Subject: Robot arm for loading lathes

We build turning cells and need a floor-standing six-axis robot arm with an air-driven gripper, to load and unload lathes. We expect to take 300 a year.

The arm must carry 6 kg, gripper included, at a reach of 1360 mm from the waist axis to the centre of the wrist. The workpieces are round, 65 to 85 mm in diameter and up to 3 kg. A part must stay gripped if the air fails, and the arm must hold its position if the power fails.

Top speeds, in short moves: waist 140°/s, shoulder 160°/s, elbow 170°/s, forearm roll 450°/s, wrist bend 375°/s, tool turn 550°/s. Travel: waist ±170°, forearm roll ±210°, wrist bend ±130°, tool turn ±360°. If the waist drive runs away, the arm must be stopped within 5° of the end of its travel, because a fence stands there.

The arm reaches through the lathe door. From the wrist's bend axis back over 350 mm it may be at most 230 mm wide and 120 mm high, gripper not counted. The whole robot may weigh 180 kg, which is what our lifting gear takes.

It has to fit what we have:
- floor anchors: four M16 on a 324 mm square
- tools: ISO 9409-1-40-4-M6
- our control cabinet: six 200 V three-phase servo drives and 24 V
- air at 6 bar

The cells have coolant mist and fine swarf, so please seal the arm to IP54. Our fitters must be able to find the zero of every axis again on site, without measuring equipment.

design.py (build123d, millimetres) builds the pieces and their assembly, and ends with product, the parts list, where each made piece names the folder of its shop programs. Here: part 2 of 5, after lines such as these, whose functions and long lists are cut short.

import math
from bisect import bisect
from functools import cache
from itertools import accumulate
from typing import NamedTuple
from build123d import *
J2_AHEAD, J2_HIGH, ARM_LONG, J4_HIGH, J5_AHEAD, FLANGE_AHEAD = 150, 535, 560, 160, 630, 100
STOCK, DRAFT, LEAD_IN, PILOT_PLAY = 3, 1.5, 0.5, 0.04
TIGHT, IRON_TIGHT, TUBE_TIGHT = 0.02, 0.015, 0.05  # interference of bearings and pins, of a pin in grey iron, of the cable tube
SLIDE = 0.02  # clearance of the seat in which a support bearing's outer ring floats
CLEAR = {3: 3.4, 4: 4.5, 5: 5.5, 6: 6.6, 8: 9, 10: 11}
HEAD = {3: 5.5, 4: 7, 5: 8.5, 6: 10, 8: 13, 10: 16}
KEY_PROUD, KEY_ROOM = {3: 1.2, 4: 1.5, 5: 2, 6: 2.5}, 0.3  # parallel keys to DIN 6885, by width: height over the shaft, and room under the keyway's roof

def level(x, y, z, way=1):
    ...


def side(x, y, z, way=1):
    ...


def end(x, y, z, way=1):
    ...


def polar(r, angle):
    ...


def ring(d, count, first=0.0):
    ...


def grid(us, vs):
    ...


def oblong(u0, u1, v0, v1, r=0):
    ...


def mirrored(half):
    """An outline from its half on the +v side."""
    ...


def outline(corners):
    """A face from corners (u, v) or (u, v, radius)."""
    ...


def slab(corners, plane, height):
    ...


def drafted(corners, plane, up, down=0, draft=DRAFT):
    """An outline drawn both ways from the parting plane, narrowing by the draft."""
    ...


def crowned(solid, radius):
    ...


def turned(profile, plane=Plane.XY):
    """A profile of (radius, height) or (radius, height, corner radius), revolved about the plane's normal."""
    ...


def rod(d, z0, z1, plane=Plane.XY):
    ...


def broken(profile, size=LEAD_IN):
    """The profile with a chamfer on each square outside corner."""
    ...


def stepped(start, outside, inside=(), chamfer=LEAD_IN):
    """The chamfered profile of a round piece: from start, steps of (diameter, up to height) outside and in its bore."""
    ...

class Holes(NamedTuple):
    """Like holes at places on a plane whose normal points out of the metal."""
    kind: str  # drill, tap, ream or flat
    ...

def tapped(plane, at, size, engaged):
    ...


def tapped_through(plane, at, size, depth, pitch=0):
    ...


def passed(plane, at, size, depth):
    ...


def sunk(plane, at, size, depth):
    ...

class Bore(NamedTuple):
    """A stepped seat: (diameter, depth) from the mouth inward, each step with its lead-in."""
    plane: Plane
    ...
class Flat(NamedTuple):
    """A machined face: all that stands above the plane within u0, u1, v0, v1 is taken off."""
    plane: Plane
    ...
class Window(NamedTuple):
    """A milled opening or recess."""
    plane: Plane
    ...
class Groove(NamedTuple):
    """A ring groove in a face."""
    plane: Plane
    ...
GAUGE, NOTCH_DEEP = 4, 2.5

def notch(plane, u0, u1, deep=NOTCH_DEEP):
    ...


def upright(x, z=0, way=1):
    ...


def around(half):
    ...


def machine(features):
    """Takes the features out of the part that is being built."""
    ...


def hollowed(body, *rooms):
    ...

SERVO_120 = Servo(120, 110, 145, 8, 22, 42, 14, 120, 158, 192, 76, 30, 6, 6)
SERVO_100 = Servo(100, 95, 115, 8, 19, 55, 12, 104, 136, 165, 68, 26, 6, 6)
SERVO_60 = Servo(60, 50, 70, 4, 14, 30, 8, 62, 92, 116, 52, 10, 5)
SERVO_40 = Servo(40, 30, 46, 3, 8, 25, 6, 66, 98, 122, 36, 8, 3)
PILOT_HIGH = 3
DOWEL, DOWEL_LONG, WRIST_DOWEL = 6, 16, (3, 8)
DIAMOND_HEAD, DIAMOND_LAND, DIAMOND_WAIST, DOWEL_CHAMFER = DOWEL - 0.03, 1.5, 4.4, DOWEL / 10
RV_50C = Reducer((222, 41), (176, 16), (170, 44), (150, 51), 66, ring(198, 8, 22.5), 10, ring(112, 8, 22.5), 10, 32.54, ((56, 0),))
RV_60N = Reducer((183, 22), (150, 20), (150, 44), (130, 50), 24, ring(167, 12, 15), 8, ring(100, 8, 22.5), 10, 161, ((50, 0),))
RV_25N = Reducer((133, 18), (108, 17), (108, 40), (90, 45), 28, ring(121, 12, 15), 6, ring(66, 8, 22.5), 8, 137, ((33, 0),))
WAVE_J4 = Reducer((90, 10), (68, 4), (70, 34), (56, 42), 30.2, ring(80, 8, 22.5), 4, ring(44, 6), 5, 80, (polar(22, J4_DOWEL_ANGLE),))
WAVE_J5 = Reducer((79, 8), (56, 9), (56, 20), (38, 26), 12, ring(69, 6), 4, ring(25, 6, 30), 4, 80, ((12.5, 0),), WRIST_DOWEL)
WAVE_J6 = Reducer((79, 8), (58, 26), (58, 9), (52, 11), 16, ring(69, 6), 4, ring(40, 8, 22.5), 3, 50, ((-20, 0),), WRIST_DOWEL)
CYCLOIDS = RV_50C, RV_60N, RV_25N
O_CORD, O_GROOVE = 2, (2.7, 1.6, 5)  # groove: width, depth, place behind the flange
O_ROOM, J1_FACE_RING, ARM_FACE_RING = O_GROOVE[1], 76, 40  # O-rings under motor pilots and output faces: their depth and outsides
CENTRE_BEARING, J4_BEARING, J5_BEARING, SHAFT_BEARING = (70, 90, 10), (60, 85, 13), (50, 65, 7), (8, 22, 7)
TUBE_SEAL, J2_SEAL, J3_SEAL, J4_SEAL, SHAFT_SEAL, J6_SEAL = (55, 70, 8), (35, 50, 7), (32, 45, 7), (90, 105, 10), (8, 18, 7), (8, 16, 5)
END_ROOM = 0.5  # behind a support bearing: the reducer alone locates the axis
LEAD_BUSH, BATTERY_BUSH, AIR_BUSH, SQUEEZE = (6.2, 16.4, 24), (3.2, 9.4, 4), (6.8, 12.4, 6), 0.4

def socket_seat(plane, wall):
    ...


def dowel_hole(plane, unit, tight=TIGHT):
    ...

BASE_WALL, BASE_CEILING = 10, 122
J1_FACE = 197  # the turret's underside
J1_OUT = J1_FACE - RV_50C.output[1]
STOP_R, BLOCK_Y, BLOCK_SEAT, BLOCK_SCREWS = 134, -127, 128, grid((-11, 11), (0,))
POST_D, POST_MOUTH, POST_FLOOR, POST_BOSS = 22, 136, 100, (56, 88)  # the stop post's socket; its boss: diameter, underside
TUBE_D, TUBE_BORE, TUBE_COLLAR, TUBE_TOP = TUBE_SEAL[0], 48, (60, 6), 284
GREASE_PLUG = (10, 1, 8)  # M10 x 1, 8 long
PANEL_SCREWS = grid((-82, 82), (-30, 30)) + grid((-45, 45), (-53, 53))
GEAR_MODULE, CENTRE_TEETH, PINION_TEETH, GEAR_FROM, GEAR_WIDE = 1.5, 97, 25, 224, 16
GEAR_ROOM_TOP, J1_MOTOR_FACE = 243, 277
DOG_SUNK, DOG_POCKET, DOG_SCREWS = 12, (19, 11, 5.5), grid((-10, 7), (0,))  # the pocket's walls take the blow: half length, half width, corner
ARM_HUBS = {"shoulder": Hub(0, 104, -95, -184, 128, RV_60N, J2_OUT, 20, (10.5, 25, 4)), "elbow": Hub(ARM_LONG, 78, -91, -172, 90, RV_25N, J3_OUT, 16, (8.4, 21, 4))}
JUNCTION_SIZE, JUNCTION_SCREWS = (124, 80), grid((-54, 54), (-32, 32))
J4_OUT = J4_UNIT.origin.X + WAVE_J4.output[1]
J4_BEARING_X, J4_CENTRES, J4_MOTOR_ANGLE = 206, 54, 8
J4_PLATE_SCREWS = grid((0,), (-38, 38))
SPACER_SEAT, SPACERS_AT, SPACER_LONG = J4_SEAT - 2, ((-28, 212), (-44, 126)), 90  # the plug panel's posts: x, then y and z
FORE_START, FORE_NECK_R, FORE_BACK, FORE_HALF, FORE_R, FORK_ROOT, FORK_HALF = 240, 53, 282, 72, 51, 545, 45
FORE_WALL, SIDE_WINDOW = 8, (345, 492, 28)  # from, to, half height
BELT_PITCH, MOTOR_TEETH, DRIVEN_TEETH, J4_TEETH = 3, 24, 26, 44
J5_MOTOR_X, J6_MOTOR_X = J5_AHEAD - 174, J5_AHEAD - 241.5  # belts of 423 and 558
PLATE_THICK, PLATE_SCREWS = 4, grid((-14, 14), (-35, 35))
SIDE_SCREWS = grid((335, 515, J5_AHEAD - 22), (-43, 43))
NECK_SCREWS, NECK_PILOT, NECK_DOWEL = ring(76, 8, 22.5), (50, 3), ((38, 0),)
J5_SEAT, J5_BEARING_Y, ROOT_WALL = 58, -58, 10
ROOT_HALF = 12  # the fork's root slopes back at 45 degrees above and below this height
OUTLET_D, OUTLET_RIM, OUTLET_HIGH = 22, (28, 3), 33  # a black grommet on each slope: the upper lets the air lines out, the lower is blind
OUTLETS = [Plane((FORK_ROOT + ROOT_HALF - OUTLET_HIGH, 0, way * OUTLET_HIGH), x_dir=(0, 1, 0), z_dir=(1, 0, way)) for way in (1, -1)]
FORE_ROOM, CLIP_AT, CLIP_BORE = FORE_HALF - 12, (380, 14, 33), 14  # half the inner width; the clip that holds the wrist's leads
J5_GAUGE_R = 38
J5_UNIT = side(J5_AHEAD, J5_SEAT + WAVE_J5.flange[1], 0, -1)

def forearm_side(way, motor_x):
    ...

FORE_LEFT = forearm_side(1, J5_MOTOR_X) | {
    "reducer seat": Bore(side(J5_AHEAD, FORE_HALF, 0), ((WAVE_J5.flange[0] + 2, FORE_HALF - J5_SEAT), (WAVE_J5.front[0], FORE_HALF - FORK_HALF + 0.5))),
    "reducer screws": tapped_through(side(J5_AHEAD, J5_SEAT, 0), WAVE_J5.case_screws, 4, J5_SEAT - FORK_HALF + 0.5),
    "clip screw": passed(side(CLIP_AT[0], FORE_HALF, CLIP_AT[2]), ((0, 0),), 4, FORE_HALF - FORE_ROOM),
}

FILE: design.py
FORE_RIGHT = forearm_side(-1, J6_MOTOR_X) | {
    "bearing seat": Bore(side(J5_AHEAD, -FORE_HALF, 0, -1), ((J5_BEARING[1] + SLIDE, FORE_HALF + J5_BEARING_Y + END_ROOM), (J5_BEARING[1] - 4, FORE_HALF - FORK_HALF + 0.5))),
    "zero hole": Holes("ream", side(J5_AHEAD - J5_GAUGE_R, -FORE_HALF, 0, -1), ((0, 0),), GAUGE, FORE_HALF - FORK_HALF + 0.5, True),
}
NECK_FACE = end(FORE_START, 0, 0, -1)
FORE_NECK = {
    "neck face": Flat(NECK_FACE, around(FORE_NECK_R + 2)),
    "pilot": Bore(NECK_FACE, ((NECK_PILOT[0], NECK_PILOT[1] + 1),)),
    "shaft screws": tapped(NECK_FACE, NECK_SCREWS, 5, 11),
    "dowel": Holes("ream", NECK_FACE, NECK_DOWEL, DOWEL - TIGHT, DOWEL_LONG / 2),
    "zero notch": notch(upright(FORE_START, way=-1), 47, FORE_NECK_R + 4, 6),
}
OUTLET_HOLES = [Holes("drill", plane, ((0, 0),), OUTLET_D, ROOT_WALL + 1, True) for plane in OUTLETS]


@cache
def forearm_room(print_long=0):
    (first, last, half), high, wide = SIDE_WINDOW, FORE_R - FORE_WALL, FORE_ROOM
    front, slope = FORK_ROOT - ROOT_WALL, FORK_ROOT + ROOT_HALF - ROOT_WALL * math.sqrt(2)
    reach = FORE_HALF + 2 * STOCK + print_long
    with BuildPart() as part:
        add(slab(mirrored([(wide, high, 5), (-wide, high, 5)]), end(FORE_BACK + 20, 0, 0), FORK_ROOT - FORE_BACK))
        add(slab(mirrored([(FORE_BACK, FORE_R), (slope - FORE_R, FORE_R), (front, slope - front, 8)]), side(0, reach, 0, -1), 2 * reach), mode=Mode.INTERSECT)
        add(slab(oblong(first, last, -half, half, 8), side(0, reach, 0, -1), 2 * reach))
        add(turned([(0, FORE_START - 8 - print_long), (20, FORE_START - 8 - print_long), (20, FORE_START + 24), (36, FORE_START + 36, 8), (36, FORE_BACK + 24), (0, FORE_BACK + 24)], end(0, 0, 0)))
    return part.part


def fork_gap():
    """The room between the tines, which widens from the parting by the draft and along the root's slopes."""
    def cross(z):
        lean = math.tan(math.radians(DRAFT))
        half, root = FORK_HALF + abs(z) * lean, FORK_ROOT + (ROOT_HALF - abs(z)) * (1 if z else lean)
        return (level(0, 0, z) * outline([(root, -half, 10), (2 * J5_AHEAD, -half), (2 * J5_AHEAD, half), (root, half, 10)])).outer_wire()
    return Solid.make_loft([cross(z) for z in (-FORE_R - 2, -ROOT_HALF, 0, ROOT_HALF, FORE_R + 2)], ruled=True)


@cache
def forearm_body():
    wide, tip = FORE_HALF + STOCK + 1.5, J5_AHEAD + FORE_R
    with BuildPart() as part:
        add(slab(mirrored([(FORE_BACK - 20, FORE_R - 16), (FORE_BACK + 30, FORE_R, 40), (tip, FORE_R, FORE_R - 0.5)]), side(0, 90, 0, -1), 180))
        plan = mirrored([(FORE_BACK - 12, 30), (FORE_BACK + 4, wide, 8), (tip + 10, wide)])
        add(drafted(plan, Plane.XY, FORE_R + 2, FORE_R + 2), mode=Mode.INTERSECT)
        neck = turned([(0, FORE_START - 6), (FORE_NECK_R - 1, FORE_START - 6), (FORE_NECK_R, FORE_BACK + 6), (FORE_NECK_R - 6, FORE_BACK + 40), (0, FORE_BACK + 40)], end(0, 0, 0))
        add(neck & drafted(oblong(FORE_START - STOCK - 1.5, 400, -80, 80), Plane.XY, 60, 60))
        fillet(part.edges(Select.NEW), 5)
        add(fork_gap(), mode=Mode.SUBTRACT)
    return part.part


@cache
def forearm_casting():
    return hollowed(forearm_body(), forearm_room())


def make_forearm():
    with BuildPart() as part:
        add(forearm_casting())
        for features in (FORE_LEFT, FORE_RIGHT, FORE_NECK, OUTLET_HOLES):
            machine(features)
    return part.part


# Side cover, about its seat: x as on the forearm, z outward. The same piece serves both sides.
SIDE_HIGH, SIDE_WALL, SIDE_ROUND, SIDE_GRIP = 31, 4.5, 21, 9
SIDE_SEAT = {
    "seat": Flat(level(0, 0, 0, -1), (FORE_BACK, J5_AHEAD + FORE_R + 2, -FORE_R - 2, FORE_R + 2)),
    "screws": passed(level(0, 0, 0, -1), SIDE_SCREWS, 4, SIDE_GRIP + 1),
}
SIDE_FACE = {f"screw notch {k}": Window(level(x, y, SIDE_HIGH), oblong(-5, 5, -math.copysign(5, y), math.copysign(16, y), 4.9), SIDE_HIGH - SIDE_GRIP) for k, (x, y) in enumerate(SIDE_SCREWS, 1)}


def side_dome(wall):
    r, tip = FORE_R - 1 - wall, J5_AHEAD + FORE_R - 1 - wall
    plan = mirrored([(FORE_BACK + 8 + wall, r - 9, 27 - wall), (FORE_BACK + 48 + wall / 4, r, 50 - wall), (tip, r, r - 0.5)])
    return crowned(drafted(plan, level(0, 0, -STOCK), SIDE_HIGH + STOCK - wall, draft=3), SIDE_ROUND - wall)


@cache
def side_room():
    with BuildPart() as part:
        add(side_dome(SIDE_WALL))
        for x, y in SIDE_SCREWS:
            add(turned([(0, -STOCK), (9, -STOCK), (10, SIDE_HIGH), (0, SIDE_HIGH)], level(x, y, 0)), mode=Mode.SUBTRACT)
    return part.part


@cache
def side_cover_casting():
    return hollowed(side_dome(0), side_room())


@cache
def make_side_cover():
    with BuildPart() as part:
        add(side_cover_casting())
        machine(SIDE_SEAT)
        machine(SIDE_FACE)
    return part.part


# ================================================================ wrist
WRIST_R, WRIST_HALF, WRIST_NOSE, NOSE_R = 47, 43, 80, 42
J5_OUT = J5_UNIT.origin.Y - WAVE_J5.output[1]
J6_UNIT = end(WRIST_NOSE, 0, 0)
TRUNNION_PILOT, TRUNNION_SCREWS, WRIST_FLOOR = 34, ring(42, 6), 31
WRIST_LEFT = {
    "face": Flat(side(0, WRIST_HALF, 0), around(WRIST_R)),
    "recess": Bore(side(0, WRIST_HALF, 0), ((WAVE_J5.output[0], WRIST_HALF - J5_OUT),)),
    "screws": passed(side(0, J5_OUT, 0), WAVE_J5.output_screws, 4, J5_OUT - WRIST_FLOOR + 1),
    "dowel": dowel_hole(side(0, J5_OUT, 0), WAVE_J5),
    "ring groove": Groove(side(0, J5_OUT, 0), WAVE_J5.output[0] - 2 * O_GROOVE[0], WAVE_J5.output[0], O_ROOM),
}
WRIST_RIGHT = {
    "face": Flat(side(0, -WRIST_HALF, 0, -1), around(WRIST_R)),
    "trunnion seat": Bore(side(0, -WRIST_HALF, 0, -1), ((TRUNNION_PILOT, WRIST_HALF + WRIST_FLOOR),)),
    "screws": tapped(side(0, -WRIST_HALF, 0, -1), TRUNNION_SCREWS, 3, 9),
    "zero hole": Holes("ream", side(-J5_GAUGE_R, -WRIST_HALF, 0, -1), ((0, 0),), GAUGE, 6),
}
WRIST_FRONT = {
    "face": Flat(J6_UNIT, around(NOSE_R + 2)),
    "reducer seat": Bore(J6_UNIT, ((WAVE_J6.back[0], WAVE_J6.back[1] + O_ROOM),)),
    "screws": tapped(J6_UNIT, WAVE_J6.case_screws, 4, 8),
    "zero notch": notch(upright(WRIST_NOSE), NOSE_R - 3, NOSE_R + 5, 6),
}
# A thin steel tube on the J6 axis leads the air lines through the wrist's grease room
TUBE_BUSH = (8, 10, 6)  # to ISO 2795; it carries the tube's front end
WRIST_TUBE = (7, TUBE_BUSH[0] - PILOT_PLAY)  # bore, and the outside, which is ground for the bush and the lip seal
WRIST_TUBE_FROM, WRIST_TUBE_TO = AIR_BUSH[2] - WRIST_R, 95.5
WRIST_BACK = {
    "grommet seat": Holes("flat", end(-WRIST_R, 0, 0, -1), ((0, 0),), AIR_BUSH[1] - SQUEEZE, AIR_BUSH[2]),
    "tube seat": Holes("drill", end(WRIST_TUBE_FROM, 0, 0, -1), ((0, 0),), TUBE_BUSH[0] + 0.1, 8, True),
    "grease port": tapped_through(end(1 - WRIST_R, -20, 0, -1), ((0, 0),), GREASE_PLUG[0], 15, GREASE_PLUG[1]),
}
WRIST_UNDER = {"grease port": tapped_through(level(44, 0, -NOSE_R, -1), ((0, 0),), GREASE_PLUG[0], 17, GREASE_PLUG[1])}


def wrist_room(print_long=0):
    with BuildPart() as part:
        add(turned([(0, WRIST_FLOOR - STOCK), (34, WRIST_FLOOR - STOCK, 8), (34, -28, 8), (14, -28), (14, -50 - print_long), (0, -50 - print_long)], side(0, 0, 0)))
        add(rod(WAVE_J6.back[0] - 2 * STOCK, 10, WRIST_NOSE + 7 + print_long, end(0, 0, 0)))
    return part.part


@cache
def wrist_body():
    with BuildPart() as part:
        add(turned(mirrored([(0, WRIST_HALF + 6), (WRIST_R - 8, WRIST_HALF + 6), (WRIST_R - 1, WRIST_HALF - 5, 10), (WRIST_R, 0, 100)]), side(0, 0, 0)))
        add(turned([(0, 0), (NOSE_R + 0.5, 0), (NOSE_R, WRIST_NOSE + 6), (0, WRIST_NOSE + 6)], end(0, 0, 0)))
        fillet(part.edges(Select.NEW), 4)
        add(drafted(oblong(-60, WRIST_NOSE + STOCK + 1, -WRIST_HALF - STOCK - 1, WRIST_HALF + STOCK + 1), Plane.XY, 50, 50), mode=Mode.INTERSECT)
    return part.part


def make_wrist_housing():
    with BuildPart() as part:
        add(hollowed(wrist_body(), wrist_room()))
        for features in (WRIST_LEFT, WRIST_RIGHT, WRIST_FRONT, WRIST_BACK, WRIST_UNDER):
            machine(features)
    return part.part


# ================================================================ small pieces of the base and J1
def make_plate(corners, thick, features):
    with BuildPart() as part:
        add(slab(corners, Plane.XY, thick))
        machine(features)
    return part.part


def make_round(profile, features=()):
    with BuildPart() as part:
        add(turned(profile))
        machine(features)
    return part.part


# Connector plate, outer face up; y runs down the robot's back. The cell sits outside under a cover of its own, apart from the 200 V poles
PANEL_THICK, PANEL_OUTLINE = 4, oblong(-90, 90, -60, 60, 10)
PANEL_TOP = level(0, 0, PANEL_THICK)
CONNECTOR_Y, CONNECTOR_CUT, CONNECTOR_SCREWS = 24, (82, 35), grid((-51.5, 51.5), (-16, 16))  # size 16 B bulkhead housing
BOARD_Y, BOARD_SIZE, BOARD_THICK, BOARD_SCREWS, BOARD_STAND = -25, (124, 36), 1.6, grid((-57, 57), (-13, 13)), 8
BOARD_PLUG, BOARD_LEAD, HOLDER_AT, HOLDER_PEGS = (35, 0), (54, 0), (5, 0), ((-2.8, -6), (-49.2, 6))
CELL_COVER, CELL_COVER_EAR, CELL_COVER_SCREWS = (132, 44, 30), 4.5, grid((-71, 71), (0,))
PANEL_CUTS = {
    "connector": Window(PANEL_TOP, oblong(-CONNECTOR_CUT[0] / 2, CONNECTOR_CUT[0] / 2, CONNECTOR_Y - CONNECTOR_CUT[1] / 2, CONNECTOR_Y + CONNECTOR_CUT[1] / 2, 2), PANEL_THICK),
    "screws": passed(PANEL_TOP, PANEL_SCREWS, 5, PANEL_THICK),
    "connector screws": tapped_through(level(0, CONNECTOR_Y, PANEL_THICK), CONNECTOR_SCREWS, 4, PANEL_THICK),
    "standoffs": Holes("drill", level(0, BOARD_Y, PANEL_THICK), BOARD_SCREWS, 4.2, PANEL_THICK, True),
    "battery lead": Holes("drill", level(0, BOARD_Y, PANEL_THICK), (BOARD_LEAD,), BATTERY_BUSH[1] - SQUEEZE, PANEL_THICK, True),
    "cover screws": tapped_through(level(0, BOARD_Y, PANEL_THICK), CELL_COVER_SCREWS, 4, PANEL_THICK),
}


def make_connector_plate():
    return make_plate(PANEL_OUTLINE, PANEL_THICK, PANEL_CUTS)


def make_battery_board():
    (long, wide), pegs = BOARD_SIZE, Holes("drill", level(*HOLDER_AT, BOARD_THICK), HOLDER_PEGS, 2.6, BOARD_THICK, True)
    holes = [Holes("drill", level(0, 0, BOARD_THICK), places, d, BOARD_THICK, True) for places, d in ((BOARD_SCREWS, 3.2), ((BOARD_LEAD,), 8.4))]
    return make_plate(oblong(-long / 2, long / 2, -wide / 2, wide / 2), BOARD_THICK, [*holes, pegs])


# The dog under the turret passes over the zero block at J1 = 0, and meets the post behind half a degree past either end of the range.
BLOCK_OUTLINE, BLOCK_HIGH = oblong(-20, 20, -13, 13, 3), 41
DOG_HALVES, DOG_HIGH = [size - PILOT_PLAY for size in DOG_POCKET], 25 + DOG_SUNK
DOG_OUTLINE = oblong(-DOG_HALVES[0], DOG_HALVES[0], -DOG_HALVES[1], *DOG_HALVES[1:])
BLOCK_GRIP, DOG_GRIP = 28, 26
BLOCK_CUTS = {"screw seats": sunk(level(0, 0, BLOCK_HIGH), BLOCK_SCREWS, 6, BLOCK_HIGH - BLOCK_GRIP), "screws": passed(level(0, 0, BLOCK_GRIP), BLOCK_SCREWS, 6, BLOCK_GRIP),
              "zero notch": notch(Plane((0, 0, BLOCK_HIGH), x_dir=(0, 1, 0), z_dir=(0, 0, 1)), -17, 17)}
BLOCK_DOWEL = Holes("ream", level(0, 0, 0, -1), ((0, 0),), DOWEL, DOWEL_LONG / 2)
DOG_CUTS = {"screw seats": sunk(level(0, 0, DOG_HIGH), DOG_SCREWS, 8, DOG_HIGH - DOG_GRIP), "screws": passed(level(0, 0, DOG_GRIP), DOG_SCREWS, 8, DOG_GRIP), "zero notch": notch(level(0, 0, DOG_HIGH), -23, 23)}
BUFFER, BUFFER_FROM, POST_HEAD, POST_STUD = (15.6, POST_D, 20), 171 - POST_FLOOR, 16, POST_FLOOR - POST_BOSS[1]
POST = stepped(-POST_STUD, [(12, -3), (9.5, 0), (POST_D - 0.1, BUFFER_FROM), (POST_HEAD, BUFFER_FROM + BUFFER[2])])
POST_FLATS = [Flat(side(0, way * 9.5, BUFFER_FROM - 4.5, way), (-12, 12, -5, 5), 3) for way in (1, -1)]
TUBE_FOOT = BASE_CEILING + 4
CABLE_TUBE = stepped(TUBE_FOOT, [(TUBE_D + TUBE_TIGHT, J1_OUT - TUBE_COLLAR[1]), (TUBE_COLLAR[0], J1_OUT), (TUBE_D, TUBE_TOP)], [(TUBE_BORE, TUBE_TOP)])


def make_zero_block():
    return make_plate(BLOCK_OUTLINE, BLOCK_HIGH, [*BLOCK_CUTS.values(), BLOCK_DOWEL])


def make_stop_dog():
    return make_plate(DOG_OUTLINE, DOG_HIGH, DOG_CUTS)


def make_stop_post():
    return make_round(POST, POST_FLATS)


def make_cable_tube():
    return make_round(CABLE_TUBE)


# J1 spur stage, module 1.5, 25 : 97
BACKLASH, CENTRE_BORE, CENTRE_SCREWS = 0.08, 62, ring(104, 6)
PINION_FROM, PINION_TO = J1_MOTOR_FACE - SERVO_100.shaft_long - 0.5, J1_MOTOR_FACE - PILOT_HIGH - 2
HUB_ROOT = 0.8
CENTRE_BLANK = stepped(GEAR_FROM, [(GEAR_MODULE * (CENTRE_TEETH + 2), GEAR_FROM + GEAR_WIDE), (CENTRE_BEARING[0] + 5, GEAR_ROOM_TOP), (CENTRE_BEARING[0] + TIGHT, GEAR_ROOM_TOP + CENTRE_BEARING[2])], [(CENTRE_BORE, GEAR_ROOM_TOP + CENTRE_BEARING[2])])
CENTRE_CUTS = {"screw seats": sunk(level(0, 0, GEAR_FROM + GEAR_WIDE), CENTRE_SCREWS, 6, 7), "screws": passed(level(0, 0, GEAR_FROM + GEAR_WIDE - 7), CENTRE_SCREWS, 6, GEAR_WIDE - 7)}
PINION_TEETH_TO = GEAR_FROM + GEAR_WIDE + 1
PINION_BLANK = stepped(PINION_FROM, [(GEAR_MODULE * (PINION_TEETH + 2), PINION_TEETH_TO), (31, PINION_TO)], [(SERVO_100.shaft, PINION_TO)])


def tooth_gaps(teeth, z0, z1):
    """The involute gaps of a 20 degree spur gear; a tooth points along +x."""
    pitch, angle = GEAR_MODULE * teeth / 2, math.radians(20)
    base, root, tip = pitch * math.cos(angle), pitch - 1.25 * GEAR_MODULE, pitch + 1.2 * GEAR_MODULE
    def flank(r, way):
        roll = math.acos(min(base / r, 1))
        half = math.pi / teeth / 2 + BACKLASH / 2 / pitch - math.tan(angle) + angle + math.tan(roll) - roll
        return Vector(*polar(r, way * math.degrees(half)), z0)
    low = max(base, root + 0.3)
    edges = [Edge.make_line(flank(root, 1), flank(root, -1)), Edge.make_line(flank(tip, 1), flank(tip, -1))]
    for way in (1, -1):
        edges += [Edge.make_line(flank(root, way), flank(low, way)), Edge.make_three_point_arc(flank(low, way), flank(pitch, way), flank(tip, way))]
    gap = Solid.extrude(Face(Wire(edges)), (0, 0, z1 - z0))
    return [Rot(0, 0, (k + 0.5) * 360 / teeth) * gap for k in range(teeth)]


def keyway_roof(width, bore):
    return bore / 2 + KEY_PROUD[width] + KEY_ROOM


def keyway(width, bore, z0, z1):
    return slab(oblong(0, keyway_roof(width, bore), -width / 2, width / 2), level(0, 0, z0), z1 - z0)


def key(width, shaft, z0, z1):
    """A square key with round ends, as it lies in its shaft."""
    half = width / 2 - 0.01
    return slab(oblong(-half, half, z0, z1, half), end(shaft / 2 + KEY_PROUD[width] - width, 0, 0), width)


def rooted(blank, z):
    """A gear's blank with a radius where its hub leaves the face at z, against cracks in the quench."""
    foot = min(p for p in blank if p[1] == z)
    return [(*p, HUB_ROOT) if p == foot else p for p in blank]


def make_centre_gear():
    with BuildPart() as part:
        add(turned(rooted(CENTRE_BLANK, GEAR_FROM + GEAR_WIDE)))
        add(tooth_gaps(CENTRE_TEETH, GEAR_FROM, GEAR_FROM + GEAR_WIDE), mode=Mode.SUBTRACT)
        machine(CENTRE_CUTS)
    return part.part


def make_j1_pinion():
    with BuildPart() as part:
        add(turned(rooted(PINION_BLANK, PINION_TEETH_TO)))
        add(tooth_gaps(PINION_TEETH, PINION_FROM, PINION_TEETH_TO), mode=Mode.SUBTRACT)
        add(keyway(SERVO_100.key, SERVO_100.shaft, PINION_FROM, PINION_TO), mode=Mode.SUBTRACT)
    return part.part


# ================================================================ caps and plates of the arm
CAP_THICK = 3


def cap_cuts(hub):
    return {"screws": passed(level(0, 0, CAP_THICK), hub.cap_screws(), 4, CAP_THICK)}


def make_cap(hub):
    with BuildPart() as part:
        add(rod(hub.cap(), 0, CAP_THICK))
        machine(cap_cuts(hub))
    return part.part


def make_shoulder_cap():
    return make_cap(ARM_HUBS["shoulder"])


def make_elbow_cap():
    return make_cap(ARM_HUBS["elbow"])


LID_OUTLINE = oblong(-JUNCTION_SIZE[0] / 2, JUNCTION_SIZE[0] / 2, -JUNCTION_SIZE[1] / 2, JUNCTION_SIZE[1] / 2, 8)
LID_SOCKET, VALVE_AT, VALVE_SIZE, VALVE_SCREWS = (14, 8), (-10, -17), (64, 16, 16), grid((-12, 12), (0,))
LID_CUTS = {
    "screws": passed(level(0, 0, PLATE_THICK), JUNCTION_SCREWS, 4, PLATE_THICK),
    "socket seat": socket_seat(level(*LID_SOCKET, PLATE_THICK), PLATE_THICK)[0],
    "socket screws": socket_seat(level(*LID_SOCKET, PLATE_THICK), PLATE_THICK)[1],
    "valve screws": tapped_through(level(*VALVE_AT, PLATE_THICK), VALVE_SCREWS, 3, PLATE_THICK),
}


def make_junction_lid():
    return make_plate(LID_OUTLINE, PLATE_THICK, LID_CUTS)


# Plug panel under the rear cover, drawn in the elbow's y and z. The main harness ends here, and the leads to J4, J5, J6 and the J3 encoder begin
COUPLING, COUPLING_LONG = (12, 1, PLATE_THICK), 18  # M12 x 1; the plug on either side
PLUG_PLACES = dict(zip(("J3 encoder", "J6 encoder", "J5 power", "J4 encoder", "J5 encoder", "air", "J6 power", "J4 power"), grid((-48, -28), (144, 162, 180, 198))))
COUPLINGS = {kind: tuple(uv for name, uv in PLUG_PLACES.items() if name.endswith(kind)) for kind in ("power", "encoder")}
PLUG_PANEL_OUTLINE = [(-49, 118, 8), (-34, 118, 5), (-18, 134, 5), (-18, 220, 5), (-40, 220, 5), (-57, 205, 5), (-57, 134, 5)]
PLUG_PANEL_CUTS = {
    "screws": passed(level(0, 0, PLATE_THICK), SPACERS_AT, 6, PLATE_THICK),
    "air lines": Holes("drill", level(0, 0, PLATE_THICK), (PLUG_PLACES["air"],), AIR_BUSH[1] - SQUEEZE, PLATE_THICK, True),
    "couplings": tapped_through(level(0, 0, PLATE_THICK), COUPLINGS["power"] + COUPLINGS["encoder"], COUPLING[0], PLATE_THICK, COUPLING[1]),
}


def make_plug_panel():
    return make_plate(PLUG_PANEL_OUTLINE, PLATE_THICK, PLUG_PANEL_CUTS)


def motor_plate_cuts(servo, screws):
    """The motor's pilot and screws, and slots that let it slide to tighten the belt."""
    top = level(0, 0, PLATE_THICK)
    slots = {f"slot {k}": Window(top, oblong(u - 4, u + 4, v - 2.25, v + 2.25, 2.25), PLATE_THICK) for k, (u, v) in enumerate(screws, 1)}
    return slots | {"pilot": Holes("flat", top, ((0, 0),), servo.pilot + 0.3, PLATE_THICK, True), "motor screws": tapped_through(top, servo.screws(), servo.screw, PLATE_THICK)}


J4_PLATE_OUTLINE = mirrored([(-30, 30, 3), (-16, 33, 6), (-10, 45, 4), (10, 45, 4), (16, 33, 6), (30, 30, 3)])  # its hollow flanks clear the rear cover wherever it is set
WRIST_PLATE_OUTLINE = oblong(-24, 24, -42, 42, 5)


def make_j4_motor_plate():
    return make_plate(J4_PLATE_OUTLINE, PLATE_THICK, motor_plate_cuts(SERVO_60, J4_PLATE_SCREWS))


@cache
def make_wrist_motor_plate():
    return make_plate(WRIST_PLATE_OUTLINE, PLATE_THICK, motor_plate_cuts(SERVO_40, PLATE_SCREWS))


# ================================================================ J4 shaft and belt drives
# The hub is piloted and screwed on the reducer's output at the bench. The shaft's tail slides into it, and two cross screws hold it in
# One dowel, longer than stock diamond pins and so made here, is pressed through the hub: its diamond head clocks the hub on the reducer, and its round end drives the shaft
# Its holes in hub and shaft are placed from their fits within this zone
HUB_DOWEL_POSITION = 0.02
HUB_D, HUB_PILOT, J4_TAIL, HUB_TO, HUB_GRIP, HUB_DOWEL_LONG = 68, 3, J4_OUT + 14, J4_OUT + 52, 6, 30
GUARD_D, GUARD_BORE, GUARD_HEAD, GUARD_LIP, GUARD_FROM = 20, 17, (24, 34), (30, 2), 8  # the lip is trapped between shaft and hub
J4_FLANGE_FROM, INPUT_BORE = 226, 21
J4_BORE, J4_BORE_FROM = 40, 148
J4_INPUT_D, J4_BELT_X, GROOVE_WIDE, GROOVE_DEEP = 30, 19, 2, 1.3
J4_SHAFT = stepped(J4_TAIL, [(WAVE_J4.output[0] - PILOT_PLAY, J4_BEARING_X - 4), (J4_BEARING[0] + TIGHT, J4_BEARING_X + J4_BEARING[2]), (J4_BEARING[0] + 5, J4_FLANGE_FROM), (J4_SEAL[0], FORE_START), (NECK_PILOT[0] - PILOT_PLAY, FORE_START + NECK_PILOT[1])],
                   [(GUARD_LIP[0] + 0.5, J4_TAIL + GUARD_LIP[1]), (GUARD_HEAD[0], J4_TAIL + GUARD_HEAD[1]), (GUARD_HEAD[0] - 2, J4_BORE_FROM), (J4_BORE, FORE_START + NECK_PILOT[1])])
J4_HUB = stepped(J4_OUT - HUB_PILOT, [(HUB_D, HUB_TO)], [(WAVE_J4.output[0], J4_OUT), (GUARD_D + 2, J4_TAIL), (WAVE_J4.output[0], HUB_TO)])
CROSS_SCREWS, CROSS_SEAT = grid((0,), (J4_TAIL + 11, J4_TAIL + 28)), side(0, 1 - HUB_D / 2, 0, -1)
HUB_WALL = (HUB_D - WAVE_J4.output[0]) / 2 - 1
HUB_TURN = -75  # hub and shaft against the forearm; a key reaches the cross screws through the junction box
HUB_FRONT = {"screw seats": sunk(level(0, 0, J4_TAIL), WAVE_J4.output_screws, 5, J4_TAIL - J4_OUT - HUB_GRIP), "screws": passed(level(0, 0, J4_OUT + HUB_GRIP), WAVE_J4.output_screws, 5, HUB_GRIP),
             "dowel": Holes("ream", level(0, 0, J4_TAIL), WAVE_J4.dowel, DOWEL - TIGHT, J4_TAIL - J4_OUT, True)}
HUB_SIDE = {"cross screw seats": sunk(CROSS_SEAT.offset(1), CROSS_SCREWS, 8, 1), "cross screws": passed(CROSS_SEAT, CROSS_SCREWS, 8, HUB_WALL + 1)}
J4_SHAFT_BACK = {"hub dowel": Holes("ream", level(0, 0, J4_TAIL, -1), tuple((u, -v) for u, v in WAVE_J4.dowel), DOWEL, DOWEL_LONG / 2 + 1)}
J4_SHAFT_SIDE = {"cross screws": tapped_through(CROSS_SEAT.offset(-HUB_WALL), CROSS_SCREWS, 8, (WAVE_J4.output[0] - GUARD_HEAD[0]) / 2 + 1)}
J4_FLANGE = level(0, 0, FORE_START).rotated((0, 0, -HUB_TURN))
J4_SHAFT_FRONT = {"forearm screws": passed(J4_FLANGE, NECK_SCREWS, 5, FORE_START - J4_FLANGE_FROM), "dowel": Holes("ream", J4_FLANGE, NECK_DOWEL, DOWEL, DOWEL_LONG / 2)}
GUARD_TUBE = stepped(GUARD_FROM, [(GUARD_D, J4_TAIL + 0.2), (GUARD_LIP[0], J4_TAIL + GUARD_LIP[1]), (GUARD_HEAD[0] + 0.1, J4_TAIL + GUARD_HEAD[1])], [(GUARD_BORE, J4_TAIL + GUARD_HEAD[1])])


def make_j4_shaft():
    return make_round(J4_SHAFT, J4_SHAFT_BACK | J4_SHAFT_SIDE | J4_SHAFT_FRONT)


def make_j4_hub():
    return make_round(J4_HUB, HUB_FRONT | HUB_SIDE)


def make_guard_tube():
    return make_round(GUARD_TUBE)

class Pulley(NamedTuple):
    """HTD 3M. From z = 0: keyed hub with a set screw, over the key or a quarter turn from it, one flange, teeth. Mates are flanged on opposite sides."""
    teeth: int
    bore: float
    hub: tuple
    wide: float
    screw: int
    key: float
    over_key: bool = True

    def r(self):
        return self.teeth * BELT_PITCH / math.tau - 0.38

    def long(self):
        return self.hub[1] + 1 + self.wide

    def blank(self):
        r = round(self.r(), 2)
        return stepped(0, [(self.hub[0], self.hub[1]), (2 * r + 4, self.hub[1] + 1), (2 * r, self.long())], [(self.bore, self.long())])

    def groove(self):
        root = round(self.r() - GROOVE_DEEP, 2)
        return Window(level(0, 0, self.long()), oblong(root, root + 2 * GROOVE_WIDE, -GROOVE_WIDE / 2, GROOVE_WIDE / 2, GROOVE_WIDE / 2), self.wide)

    def set_screw(self):
        r, z = self.hub[0] / 2, self.hub[1] / 2
        return tapped_through(end(r, 0, z) if self.over_key else side(0, r, z), ((0, 0),), self.screw, r - self.bore / 2 + 1)


# The J4 motor's key ends short of its pulley's set screw, so that screw bears on the shaft itself
J4_MOTOR_PULLEY, J4_PULLEY = Pulley(J4_TEETH, SERVO_60.shaft, (28, 7), 10, 4, SERVO_60.key, over_key=False), Pulley(J4_TEETH, J4_INPUT_D, (44, 7), 10, 4, 4)
MOTOR_PULLEY, DRIVEN_PULLEY = Pulley(MOTOR_TEETH, SERVO_40.shaft, (20, 5), 8, 3, SERVO_40.key), Pulley(DRIVEN_TEETH, SERVO_40.shaft, (20, 5), 8, 3, SERVO_40.key)


@cache
def make_pulley(pulley):
    with BuildPart() as part:
        add(turned(pulley.blank()))
        with PolarLocations(0, pulley.teeth):
            add(pulley.groove().cutters(), mode=Mode.SUBTRACT)
        add(keyway(pulley.key, pulley.bore, 0, pulley.long()), mode=Mode.SUBTRACT)
        machine([pulley.set_screw()])
    return part.part


def make_j4_motor_pulley():
    return make_pulley(J4_MOTOR_PULLEY)


def make_j4_pulley():
    return make_pulley(J4_PULLEY)


def make_motor_pulley():
    return make_pulley(MOTOR_PULLEY)


def make_driven_pulley():
    return make_pulley(DRIVEN_PULLEY)


# ================================================================ wrist drive
# Trunnion and cross shaft run along z, outward from the wrist centre to the right.
MITRE_MODULE, MITRE_TEETH, MITRE_TOE, MITRE_BACK, MITRE_HUB = 1.5, 20, 11, 28, 24
J6_INPUT_D, J6_INPUT_BORE, WRIST_KEY, KEY_LONG = 14, TUBE_BUSH[0] + 0.6, SERVO_40.key, 12
HUB_Y, SPACER = 77, (8, 11, 0.5)  # where the driven pulleys begin; shim ring
TRUNNION_FROM, TRUNNION_HEAD, TRUNNION_TO = MITRE_BACK + SPACER[2], 69, HUB_Y - SPACER[2]
TRUNNION_RING, SHAFT_SEAL_TO = WRIST_HALF - 5, TRUNNION_FROM + SHAFT_BEARING[2] + SHAFT_SEAL[2] + 2  # an O-ring and a lip seal keep the grease from the belt
TRUNNION_GROOVE = TRUNNION_PILOT - 2 * O_ROOM, (TRUNNION_RING - O_GROOVE[0] / 2, TRUNNION_RING + O_GROOVE[0] / 2)
TRUNNION = stepped(TRUNNION_FROM, [(TRUNNION_PILOT - PILOT_PLAY, WRIST_HALF), (J5_BEARING[0] + TIGHT, J5_BEARING[2] - J5_BEARING_Y), (J5_BEARING[0] + 4, TRUNNION_HEAD), (30, TRUNNION_TO)],
                   [(SHAFT_BEARING[1] - TIGHT / 2, TRUNNION_FROM + SHAFT_BEARING[2]), (SHAFT_SEAL[1], SHAFT_SEAL_TO), (SHAFT_SEAL[1] - 2, TRUNNION_TO - SHAFT_BEARING[2]), (SHAFT_BEARING[1] - TIGHT / 2, TRUNNION_TO)])
TRUNNION_CUTS = {"screws": passed(level(0, 0, TRUNNION_HEAD), TRUNNION_SCREWS, 3, TRUNNION_HEAD - WRIST_HALF)}
SHAFT_END = HUB_Y + DRIVEN_PULLEY.long()
CROSS_SHAFT = stepped(MITRE_TOE, [(SHAFT_BEARING[0] + 0.005, SHAFT_END)])  # k5 in its bearings
KEYS_FROM = MITRE_BACK - KEY_LONG - 0.5, HUB_Y + 0.5
KEY_SINK = WRIST_KEY - KEY_PROUD[WRIST_KEY]
KEY_SEATS = [Window(end(SHAFT_BEARING[0] / 2, 0, z), oblong(-WRIST_KEY / 2, WRIST_KEY / 2, -0.1, KEY_LONG + 0.1, WRIST_KEY / 2), KEY_SINK) for z in KEYS_FROM]


def make_trunnion():
    floor, walls = TRUNNION_GROOVE
    with BuildPart() as part:
        add(turned(TRUNNION))
        add(turned(oblong(floor / 2, TRUNNION_PILOT / 2, *walls)), mode=Mode.SUBTRACT)
        machine(TRUNNION_CUTS)
    return part.part


def make_cross_shaft():
    return make_round(CROSS_SHAFT, KEY_SEATS)


def make_wrist_tube():
    with BuildPart() as part:
        with BuildSketch(level(0, 0, WRIST_TUBE_FROM)):
            Circle(WRIST_TUBE[1] / 2)
            Circle(WRIST_TUBE[0] / 2, mode=Mode.SUBTRACT)
        extrude(amount=WRIST_TUBE_TO - WRIST_TUBE_FROM)
    return part.part


# Tool flange to ISO 9409-1-40-4-M6, from the reducer's face
FLANGE_THICK, TOOL_SCREWS, TOOL_DOWEL, TOOL_PILOT = FLANGE_AHEAD - WRIST_NOSE - WAVE_J6.output[1], ring(40, 4, 45), ((20, 0),), (25, 4)
FLANGE_TOP = level(0, 0, FLANGE_THICK)
TOOL_FLANGE = stepped(-1.5, [(57, 3), (50 - PILOT_PLAY, FLANGE_THICK)], [(WAVE_J6.output[0], 0), (TUBE_BUSH[1] - TIGHT, FLANGE_THICK - TOOL_PILOT[1]), (TOOL_PILOT[0], FLANGE_THICK)])
FLANGE_CUTS = {
    "screw seats": sunk(FLANGE_TOP, WAVE_J6.output_screws, 3, 4),
    "screws": passed(FLANGE_TOP.offset(-4), WAVE_J6.output_screws, 3, FLANGE_THICK - 4),
    "tool screws": tapped_through(FLANGE_TOP, TOOL_SCREWS, 6, FLANGE_THICK),
    "tool dowel": Holes("ream", FLANGE_TOP, TOOL_DOWEL, DOWEL, FLANGE_THICK, True),
    "reducer dowel": Holes("ream", FLANGE_TOP, WAVE_J6.dowel, WRIST_DOWEL[0] - TIGHT / 2, FLANGE_THICK, True),
    "zero notch": notch(level(0, 0, -1.5, -1), 25.5, 34, 4.8),
}


def make_tool_flange():
    return make_round(TOOL_FLANGE, FLANGE_CUTS)


# ================================================================ gripper
# It hangs below the flange. The cylinder's rod pushes a pin along slanted slots in the jaws' tails, and closes them like pliers.
# The pin has four greased rollers: the inner two run in the slots, the outer two in straight grooves of the cheeks, which keep it from twisting.
# With the bracket turned toward the forearm, the tool's data in the controller limit J5 to 115 degrees.
GRIP_DROP, BRACKET_THICK, BRACKET_R = 50, 10, 30
CYLINDER, STROKE, ROD_D, CYLINDER_SCREWS = (52, 40), 15, 12, grid((-20, 20), (-20, 20))  # across, long
CYLINDER_BORE = 40
BLOCK_FROM = BRACKET_THICK + CYLINDER[1]
COLLAR_LONG, COLLAR_SIZE, TONGUE_LONG, CHEEK_THICK = 14, (56, CYLINDER[0]), 18, 6
JAW_THICK, JAW_PLAY, PIVOT_X, PIVOT_D, JAW_SWING = 16, 0.1, 130, 10, 14
PIN_D, PIN_LONG, PIN_BACK, TAIL_THICK, BLADE_THICK = 6, 24, 37, 4, 7.6
ROLLER, ROLLERS_FROM, TRACK_WIDE, TRACK_DEEP, JAW_BUSH = (PIN_D + 0.03, 10, 4), (3.9, 8.1), 10.1, 4.3, (PIVOT_D, 12, 7)
CHEEK_SCREWS, CHEEK_X, CAP_D, CAP_HIGH = grid((0,), (-19, 19)), BLOCK_FROM + COLLAR_LONG + TONGUE_LONG / 2, 44, 3

# Bracket: z from the flange face, x upward
BRACKET_OUTLINE = mirrored([(-GRIP_DROP - CYLINDER[0] / 2 - 1, BRACKET_R, 6), (BRACKET_R, BRACKET_R, BRACKET_R)])
BRACKET_FRONT = {
    "screw seats": sunk(level(0, 0, BRACKET_THICK), TOOL_SCREWS, 6, 5),
    "screws": passed(level(0, 0, BRACKET_THICK - 5), TOOL_SCREWS, 6, BRACKET_THICK - 5),
    "dowel": Holes("ream", level(0, 0, BRACKET_THICK), TOOL_DOWEL, DOWEL - TIGHT, BRACKET_THICK, True),
    "air lines": Holes("drill", level(0, 0, BRACKET_THICK), ((0, 0),), AIR_BUSH[1] - SQUEEZE, BRACKET_THICK + TOOL_PILOT[1], True),
}
BRACKET_BACK = {
    "cylinder screw seats": sunk(level(-GRIP_DROP, 0, 0, -1), CYLINDER_SCREWS, 5, 5.5),
    "cylinder screws": passed(level(-GRIP_DROP, 0, 5.5, -1), CYLINDER_SCREWS, 5, BRACKET_THICK - 5.5),
}
BRACKET_PILOT = (TOOL_PILOT[0] - PILOT_PLAY, TOOL_PILOT[1] - 1)


def make_gripper_bracket():
    with BuildPart() as part:
        add(slab(BRACKET_OUTLINE, Plane.XY, BRACKET_THICK))
        add(turned(stepped(-BRACKET_PILOT[1], [(BRACKET_PILOT[0], 2)])))
        machine(BRACKET_FRONT | BRACKET_BACK)
    return part.part


# Gripper body: z along the rod, from the cylinder's face; y across the jaws' thickness
BODY_OUTLINE = oblong(-COLLAR_SIZE[0] / 2, COLLAR_SIZE[0] / 2, -COLLAR_SIZE[1] / 2, COLLAR_SIZE[1] / 2, 8)
TONGUE_HALF = JAW_THICK / 2 + JAW_PLAY
ROD_GUIDE = Holes("ream", level(0, 0, COLLAR_LONG + TONGUE_LONG), ((0, 0),), ROD_D, COLLAR_LONG + TONGUE_LONG, True)
BODY_BACK = {"cylinder screws": tapped_through(level(0, 0, 0, -1), CYLINDER_SCREWS, 5, COLLAR_LONG)}
BODY_STEPS = [Flat(level(0, way * (TONGUE_HALF + 10), COLLAR_LONG), (-32, 32, -10, 10), TONGUE_LONG) for way in (1, -1)]
BODY_SIDE = {"cheek screws": tapped_through(side(0, TONGUE_HALF, CHEEK_X - BLOCK_FROM), tuple((v, u) for u, v in CHEEK_SCREWS), 4, 2 * TONGUE_HALF)}


def make_gripper_body():
    return make_plate(BODY_OUTLINE, COLLAR_LONG + TONGUE_LONG, [*BODY_STEPS, ROD_GUIDE, *BODY_BACK.values(), *BODY_SIDE.values()])


# Cheeks and jaws lie flat about the pivot, x forward
CHEEK_OUTLINE = mirrored([(BLOCK_FROM + COLLAR_LONG + 0.3 - PIVOT_X, COLLAR_SIZE[0] / 2, 2), (COLLAR_SIZE[0] / 2, COLLAR_SIZE[0] / 2, COLLAR_SIZE[0] / 2)])
CHEEK_CUTS = {
    "screws": passed(level(CHEEK_X - PIVOT_X, 0, 0, -1), CHEEK_SCREWS, 4, CHEEK_THICK),
    "pivot": Holes("ream", level(0, 0, 0, -1), ((0, 0),), PIVOT_D, CHEEK_THICK, True),
    "groove": Window(level(-PIN_BACK, 0, 0, -1), oblong(-TRACK_WIDE / 2 - 0.5, STROKE + TRACK_WIDE / 2 + 0.5, -TRACK_WIDE / 2, TRACK_WIDE / 2, TRACK_WIDE / 2), TRACK_DEEP),
}
JAW_OUTLINE = [(-46, -9, 8), (-8, -23, 20), (22, -14, 14), (27, 9, 5), (42, 13, 2), (43, 30, 22), (88, 54.5, 20), (114, 50, 2), (115, 59, 4), (62, 66, 90), (-4, 63, 8), (-12, 30, 6), (-46, 11, 8)]
JAW_LAP = [(-60, -40), (40, -40), (34, 2, 6), (26, 30, 20), (-6, 33, 6), (-60, 33)]
JAW_TAIL = oblong(-60, -9, -40, 33, 5)
SLOT_ENDS = (-PIN_BACK, 0), polar(PIN_BACK - STROKE, 180 + JAW_SWING)
PIVOT_LONG = 2 * (TONGUE_HALF + CHEEK_THICK)
PAD_THICK, PAD_WIDE, PAD_SPAN = 2, 15, oblong(55, 111, 30, 55)


def slot_outline():
    a, b = (Vector(*p) for p in SLOT_ENDS)
    r, along = TRACK_WIDE / 2, (b - a).normalized()
    across = Vector(-along.Y, along.X) * r
    return [(p.X, p.Y, r) for p in (a - along * r - across, b + along * r - across, b + along * r + across, a - along * r + across)]


JAW_CUTS = {
    "lap": Window(level(0, 0, JAW_THICK / 2), JAW_LAP, JAW_THICK / 2 + JAW_PLAY / 2),
    "tail": Window(level(0, 0, 0), JAW_TAIL, JAW_THICK / 2 - TAIL_THICK),
    "slot": Window(level(0, 0, TAIL_THICK - JAW_THICK / 2), slot_outline(), TAIL_THICK),
    "pivot": Holes("ream", level(0, 0, 0), ((0, 0),), JAW_BUSH[1] - TIGHT, JAW_THICK / 2, True),
}
PIVOT_PIN = broken([(0, -CAP_HIGH), (CAP_D / 2, -CAP_HIGH), (CAP_D / 2, 0), (PIVOT_D / 2 - PILOT_PLAY / 2, 0), (PIVOT_D / 2 - PILOT_PLAY / 2, PIVOT_LONG), (0, PIVOT_LONG)])
PIVOT_THREAD = tapped(level(0, 0, PIVOT_LONG), ((0, 0),), 5, 9)
PIVOT_CAP = [(CLEAR[5] / 2, 0), (CAP_D / 2, 0), (CAP_D / 2, CAP_HIGH - LEAD_IN), (CAP_D / 2 - LEAD_IN, CAP_HIGH), (CLEAR[5] / 2, CAP_HIGH)]
ROD_END = BLOCK_FROM + 6
BLADE_FROM, BLADE_TO = 11, PIVOT_X - PIN_BACK - ROD_END + 7
PUSHER = stepped(-9, [(6, -2), (4.5, 0), (ROD_D - PILOT_PLAY, BLADE_TO)])
PUSHER_FLATS = [Flat(side(0, way * BLADE_THICK / 2, (BLADE_FROM + BLADE_TO) / 2 + 1, way), (-7, 7, (BLADE_FROM - BLADE_TO) / 2 - 1, (BLADE_TO - BLADE_FROM) / 2 + 1), ROD_D / 2) for way in (1, -1)]
PUSHER_PIN = Holes("ream", side(0, BLADE_THICK / 2, BLADE_TO - 7), ((0, 0),), PIN_D - TIGHT, BLADE_THICK, True)
CAM_ROLLER = broken(oblong(ROLLER[0] / 2, ROLLER[1] / 2, 0, ROLLER[2]), 0.3)


@cache
def make_cheek():
    return make_plate(CHEEK_OUTLINE, CHEEK_THICK, CHEEK_CUTS)


@cache
def make_jaw():
    with BuildPart() as part:
        add(slab(JAW_OUTLINE, level(0, 0, -JAW_THICK / 2), JAW_THICK))
        machine(JAW_CUTS)
    return part.part


@cache
def make_jaw_pad():
    with BuildPart() as part:
        with BuildSketch(level(0, 0, -PAD_WIDE / 2)):
            add(outline(JAW_OUTLINE))
            offset(amount=PAD_THICK)
            add(outline(JAW_OUTLINE), mode=Mode.SUBTRACT)
            add(outline(PAD_SPAN), mode=Mode.INTERSECT)
        extrude(amount=PAD_WIDE)
    return part.part


def make_pivot_pin():
    return make_round(PIVOT_PIN, [PIVOT_THREAD])


def make_pivot_cap():
    return make_round(PIVOT_CAP)


@cache
def make_cam_roller():
    return make_round(CAM_ROLLER)


def make_pusher():
    return make_round(PUSHER, [*PUSHER_FLATS, PUSHER_PIN])


# ================================================================ bought parts
def motor_section(servo, size):
    """A square whose corners are scalloped to let a key reach the screws."""
    half, clear = size / 2, HEAD[servo.screw] / 2 + 1.5
    return outline(oblong(*around(half), size / 3)).cut(*(Pos(u, v) * Face(Wire.make_circle(clear)) for u, v in servo.screws())).faces().sort_by(SortBy.AREA)[-1]


def plug(servo, mouth, root):
    d = servo.plug
    with BuildPart() as part:
        add(slab(oblong(*around(d / 2), d / 8), end(root, 0, mouth[2]), mouth[0] - root - 0.8 * d))
        add(turned(stepped(mouth[0] - 0.8 * d, [(0.8 * d, mouth[0] - 0.55 * d), (d, mouth[0] - 0.2 * d), (0.7 * d, mouth[0])]), end(0, 0, mouth[2])))
    return part.part


@cache
def make_stator(servo):
    rotor = servo.face / 2
    with BuildPart() as part:
        add(slab(oblong(*around(servo.face / 2), servo.face / 16), Plane.XY, servo.flange))
        add(Solid.extrude(Pos(0, 0, servo.flange) * motor_section(servo, servo.face - 2), (0, 0, servo.stator_to - servo.flange)))
        add(turned(stepped(-PILOT_HIGH, [(servo.pilot - PILOT_PLAY, 1)])))
        add(plug(servo, servo.sockets()[0], servo.face / 2 - 4))
        add(rod(servo.shaft + 4.1, -PILOT_HIGH, servo.stator_to), mode=Mode.SUBTRACT)
        add(rod(rotor + 1, servo.flange + 4, servo.stator_to - 8), mode=Mode.SUBTRACT)
        machine([passed(level(0, 0, servo.flange), servo.screws(), servo.screw, servo.flange)])
    return part.part


@cache
def make_rotor(servo):
    tip, shoulder = -servo.shaft_long, -PILOT_HIGH - 2
    with BuildPart() as part:
        add(turned(stepped(tip, [(servo.shaft - 0.01, shoulder), (servo.shaft + 4, servo.flange + 4.2), (servo.face / 2, servo.stator_to - 8.2), (servo.shaft + 4, servo.stator_to + 10), (0.6 * servo.face, servo.stator_to + 13), (6, servo.brake_to + 8)])))
        add(key(servo.key, servo.shaft, tip + 0.8, shoulder - 4))
        machine(shaft_threads(servo))
    return part.part


def shaft_threads(servo):
    return [tapped(level(0, 0, -servo.shaft_long, -1), ((0, 0),), servo.end_thread, 13)] if servo.end_thread else []


@cache
def make_brake(servo):
    d, z = min(servo.face - 6, servo.circle - HEAD[servo.screw] - 3), servo.stator_to
    return make_round(stepped(z, [(d, servo.brake_to - 8), (d - 0.1 * servo.face, servo.brake_to)], [(servo.shaft + 5, z + 9.8), (0.6 * servo.face + 1, z + 13.2), (7, servo.brake_to)]))


@cache
def make_encoder(servo):
    z, r = servo.brake_to, servo.cap / 2
    with BuildPart() as part:
        add(turned([(3.5, z), (r, z), (r - 1, servo.long, r / 5), (0, servo.long), (0, z + 9), (3.5, z + 9)]))
        add(plug(servo, servo.sockets()[1], r - 5))
    return part.part


def race(unit):
    """The main bearing's place: a rib on the output that runs in the case."""
    return unit.output[0] / 2, -unit.back[1] / 2 + 1, unit.flange[1] - 2


INPUT_RACE = (1, 4)  # a strain wave unit's input bearing, likewise


def output_threads(unit):
    return tapped(level(0, 0, unit.output[1]), unit.output_screws, unit.output_size, 2 * unit.output_size + 1)


@cache
def make_reducer_case(unit):
    r, z0, z1 = race(unit)
    back, (wide, deep, at) = unit.back[0] - PILOT_PLAY, O_GROOVE
    groove = [(back, -at - wide / 2), (unit.back[0] - 2 * deep, -at + wide / 2)] if unit in CYCLOIDS else []
    with BuildPart() as part:
        add(turned(stepped(-unit.back[1], [*groove, (back, 0), unit.flange, (unit.front[0] - PILOT_PLAY, unit.front[1])], [(2 * r + 0.2, z0), (2 * r + 3.1, z1), (2 * r + 0.2, unit.front[1])])))
        machine([passed(level(0, 0, unit.flange[1]), unit.case_screws, unit.case_size, unit.flange[1])])
        if unit is RV_50C:
            machine([sunk(level(0, 0, unit.flange[1]), unit.case_screws, unit.case_size, 11)])
    return part.part


@cache
def make_reducer_output(unit):
    r, z0, z1 = race(unit)
    d, top = 2 * r - PILOT_PLAY, level(0, 0, unit.output[1])
    groove = [] if unit in CYCLOIDS else [(unit.bore, INPUT_RACE[0]), (unit.bore + 3.1, INPUT_RACE[1])]
    with BuildPart() as part:
        add(turned(stepped(-unit.back[1], [(d, z0 + 0.05), (2 * r + 3, z1 - 0.05), (d, unit.output[1])], [*groove, (unit.bore, unit.output[1])])))
        machine([output_threads(unit), dowel_hole(top, unit, 0)])
    return part.part


CENTRE_FLANGE = J1_FACE - GEAR_FROM
SUN_THREADS = tapped_through(level(0, 0, CENTRE_FLANGE, -1), CENTRE_SCREWS, 6, 10)


def make_j1_sun():
    return make_round(stepped(CENTRE_FLANGE - 4, [(CENTRE_BORE - PILOT_PLAY, CENTRE_FLANGE), (118, CENTRE_FLANGE + 10), (RV_50C.bore + 6, -RV_50C.back[1] - 0.1), (RV_50C.bore - 0.1, 12)], [(TUBE_D + 2, 12)]), [SUN_THREADS])


def input_screw_seat(servo, gap):
    """Where the head of the screw that draws an input gear onto its motor shaft bears, along the reducer."""
    return servo.shaft_long - gap + 48


@cache
def make_input_gear(unit, servo, gap, seal):
    """gap: from the motor's face to the back of the reducer's flange."""
    start, tip, seat = PILOT_HIGH + 2 - gap, servo.shaft_long - gap + 1, input_screw_seat(servo, gap)
    with BuildPart() as part:
        add(turned(stepped(start, [(seal[0], -unit.back[1] - 0.2), (unit.bore - 0.1, seat)], [(servo.shaft, tip), (CLEAR[6], seat)])))
        add(keyway(servo.key, servo.shaft, start, tip - 1), mode=Mode.SUBTRACT)
    return part.part


def make_wave_generator(unit, d, key_wide, start, seat, bore=0):
    """Its shaft, of diameter d, reaches back to start; the seat on it has a key."""
    shoulder = [(unit.bore + 2, -unit.back[1] - 0.05)] if bore else [(SPACER[1], -unit.back[1] - 0.05)]
    tip = unit.output[1] - 6.5
    with BuildPart() as part:
        add(turned(stepped(start, [(d - 0.01, start + seat), *shoulder, (unit.bore - 0.1, INPUT_RACE[0] + 0.05), (unit.bore + 3, INPUT_RACE[1] - 0.05), (unit.bore - 0.1, tip)], [(bore, tip)] if bore else [])))
        add(key(key_wide, d, start + 1, start + seat - 0.5))
    return part.part


@cache
def make_key():
    with BuildPart() as part:
        add(key(WRIST_KEY, SHAFT_BEARING[0], 0, KEY_LONG))
    return part.part


@cache
def make_bearing_ring(size, outer):
    d, across, wide = size
    land, balls = d + 0.317 * (across - d), d + 0.6 * (across - d)
    race_steps = [(land + 0.2 * outer, wide / 3 - 0.05 * outer), (balls + 0.2 * outer, 2 * wide / 3 + 0.05 * outer), (land + 0.2 * outer, wide)][2 * (size == SHAFT_BEARING):]
    return make_round(stepped(0, [(across, wide)], race_steps, 0.3) if outer else stepped(0, race_steps, [(d, wide)], 0.3))


def oblong_profile(bore, across, wide):
    return [(bore / 2, 0), (across / 2, 0), (across / 2, wide), (bore / 2, wide)]


@cache
def make_ring(size):
    return make_round(oblong_profile(*size))


def make_lip_seal(size):
    """Its back is z = 0, and its open side looks to +z."""
    r, outer, wide = size[0] / 2, size[1] / 2, size[2]
    wall = min(2, (outer - r) / 4)
    return make_round([(r + 0.6, 0), (outer - 0.5, 0), (outer, 0.5), (outer, wide), (outer - wall, wide), (outer - wall, wall), (r + wall + 0.8, wall), (r + wall + 0.8, wide - wall), (r + 0.8, wide - wall),
                       (r - 0.2, wide - wall - 1.2), (r + 0.6, wall)])


# Bores of the O-rings
O_RINGS = {f"J{k} O-ring": round(unit.back[0] - 2 * O_ROOM) for k, unit in enumerate((RV_50C, RV_60N, RV_25N), 1)}
O_RINGS |= {name: seat - 2 * O_CORD for name, seat in (("Base O-ring", J1_FACE_RING), ("Arm O-ring", ARM_FACE_RING), ("1 kW O-ring", SERVO_100.pilot), ("1.5 kW O-ring", SERVO_120.pilot))}
O_RINGS |= {"Trunnion O-ring": round(TRUNNION_GROOVE[0]), "J5 O-ring": round(WRIST_LEFT["ring groove"].inner), "J6 O-ring": WAVE_J6.back[0] - 2 * O_CORD}


@cache
def make_o_ring(name):
    with BuildPart() as part:
        Torus(O_RINGS[name] / 2 + O_CORD / 2, O_CORD / 2)
    return part.part


def hexagon(across, z0, z1):
    return slab(list(ring(across / math.cos(math.pi / 6), 6)), level(0, 0, z0), z1 - z0)


@cache
def make_cap_screw(size, long):
    tip, head = min(0.12 * size, 0.6), HEAD[size] / 2
    with BuildPart() as part:
        add(turned([(0, -long), (size / 2 - tip, -long), (size / 2, tip - long), (size / 2, 0), (head, 0), (head, 0.9 * size), (0.9 * head, size), (0, size)]))
        add(hexagon({3: 2.5, 4: 3, 5: 4, 6: 5, 8: 6, 10: 8}[size], 0.45 * size, size), mode=Mode.SUBTRACT)
    return part.part


@cache
def make_set_screw(size, long):
    with BuildPart() as part:
        add(turned([(0, -long), (0.38 * size, -long), (size / 2, 0.12 * size - long), (size / 2, 0), (0, 0)]))
        add(hexagon(size / 2, -0.39 * long, 0), mode=Mode.SUBTRACT)
    return part.part


@cache
def make_dowel(d=DOWEL, long=DOWEL_LONG):
    return make_round(stepped(0, [(d, long)], chamfer=d / 10))


def diamond_outline():
    """The four flanks of a diamond pin's head, run on past its lands until they meet."""
    land = math.sqrt(DIAMOND_HEAD ** 2 - DIAMOND_LAND ** 2) / 2
    tip = land * DIAMOND_WAIST / (DIAMOND_WAIST - DIAMOND_LAND)
    return [(DIAMOND_WAIST / 2, 0, 0), (0, tip, 0), (-DIAMOND_WAIST / 2, 0, 0), (0, -tip, 0)]
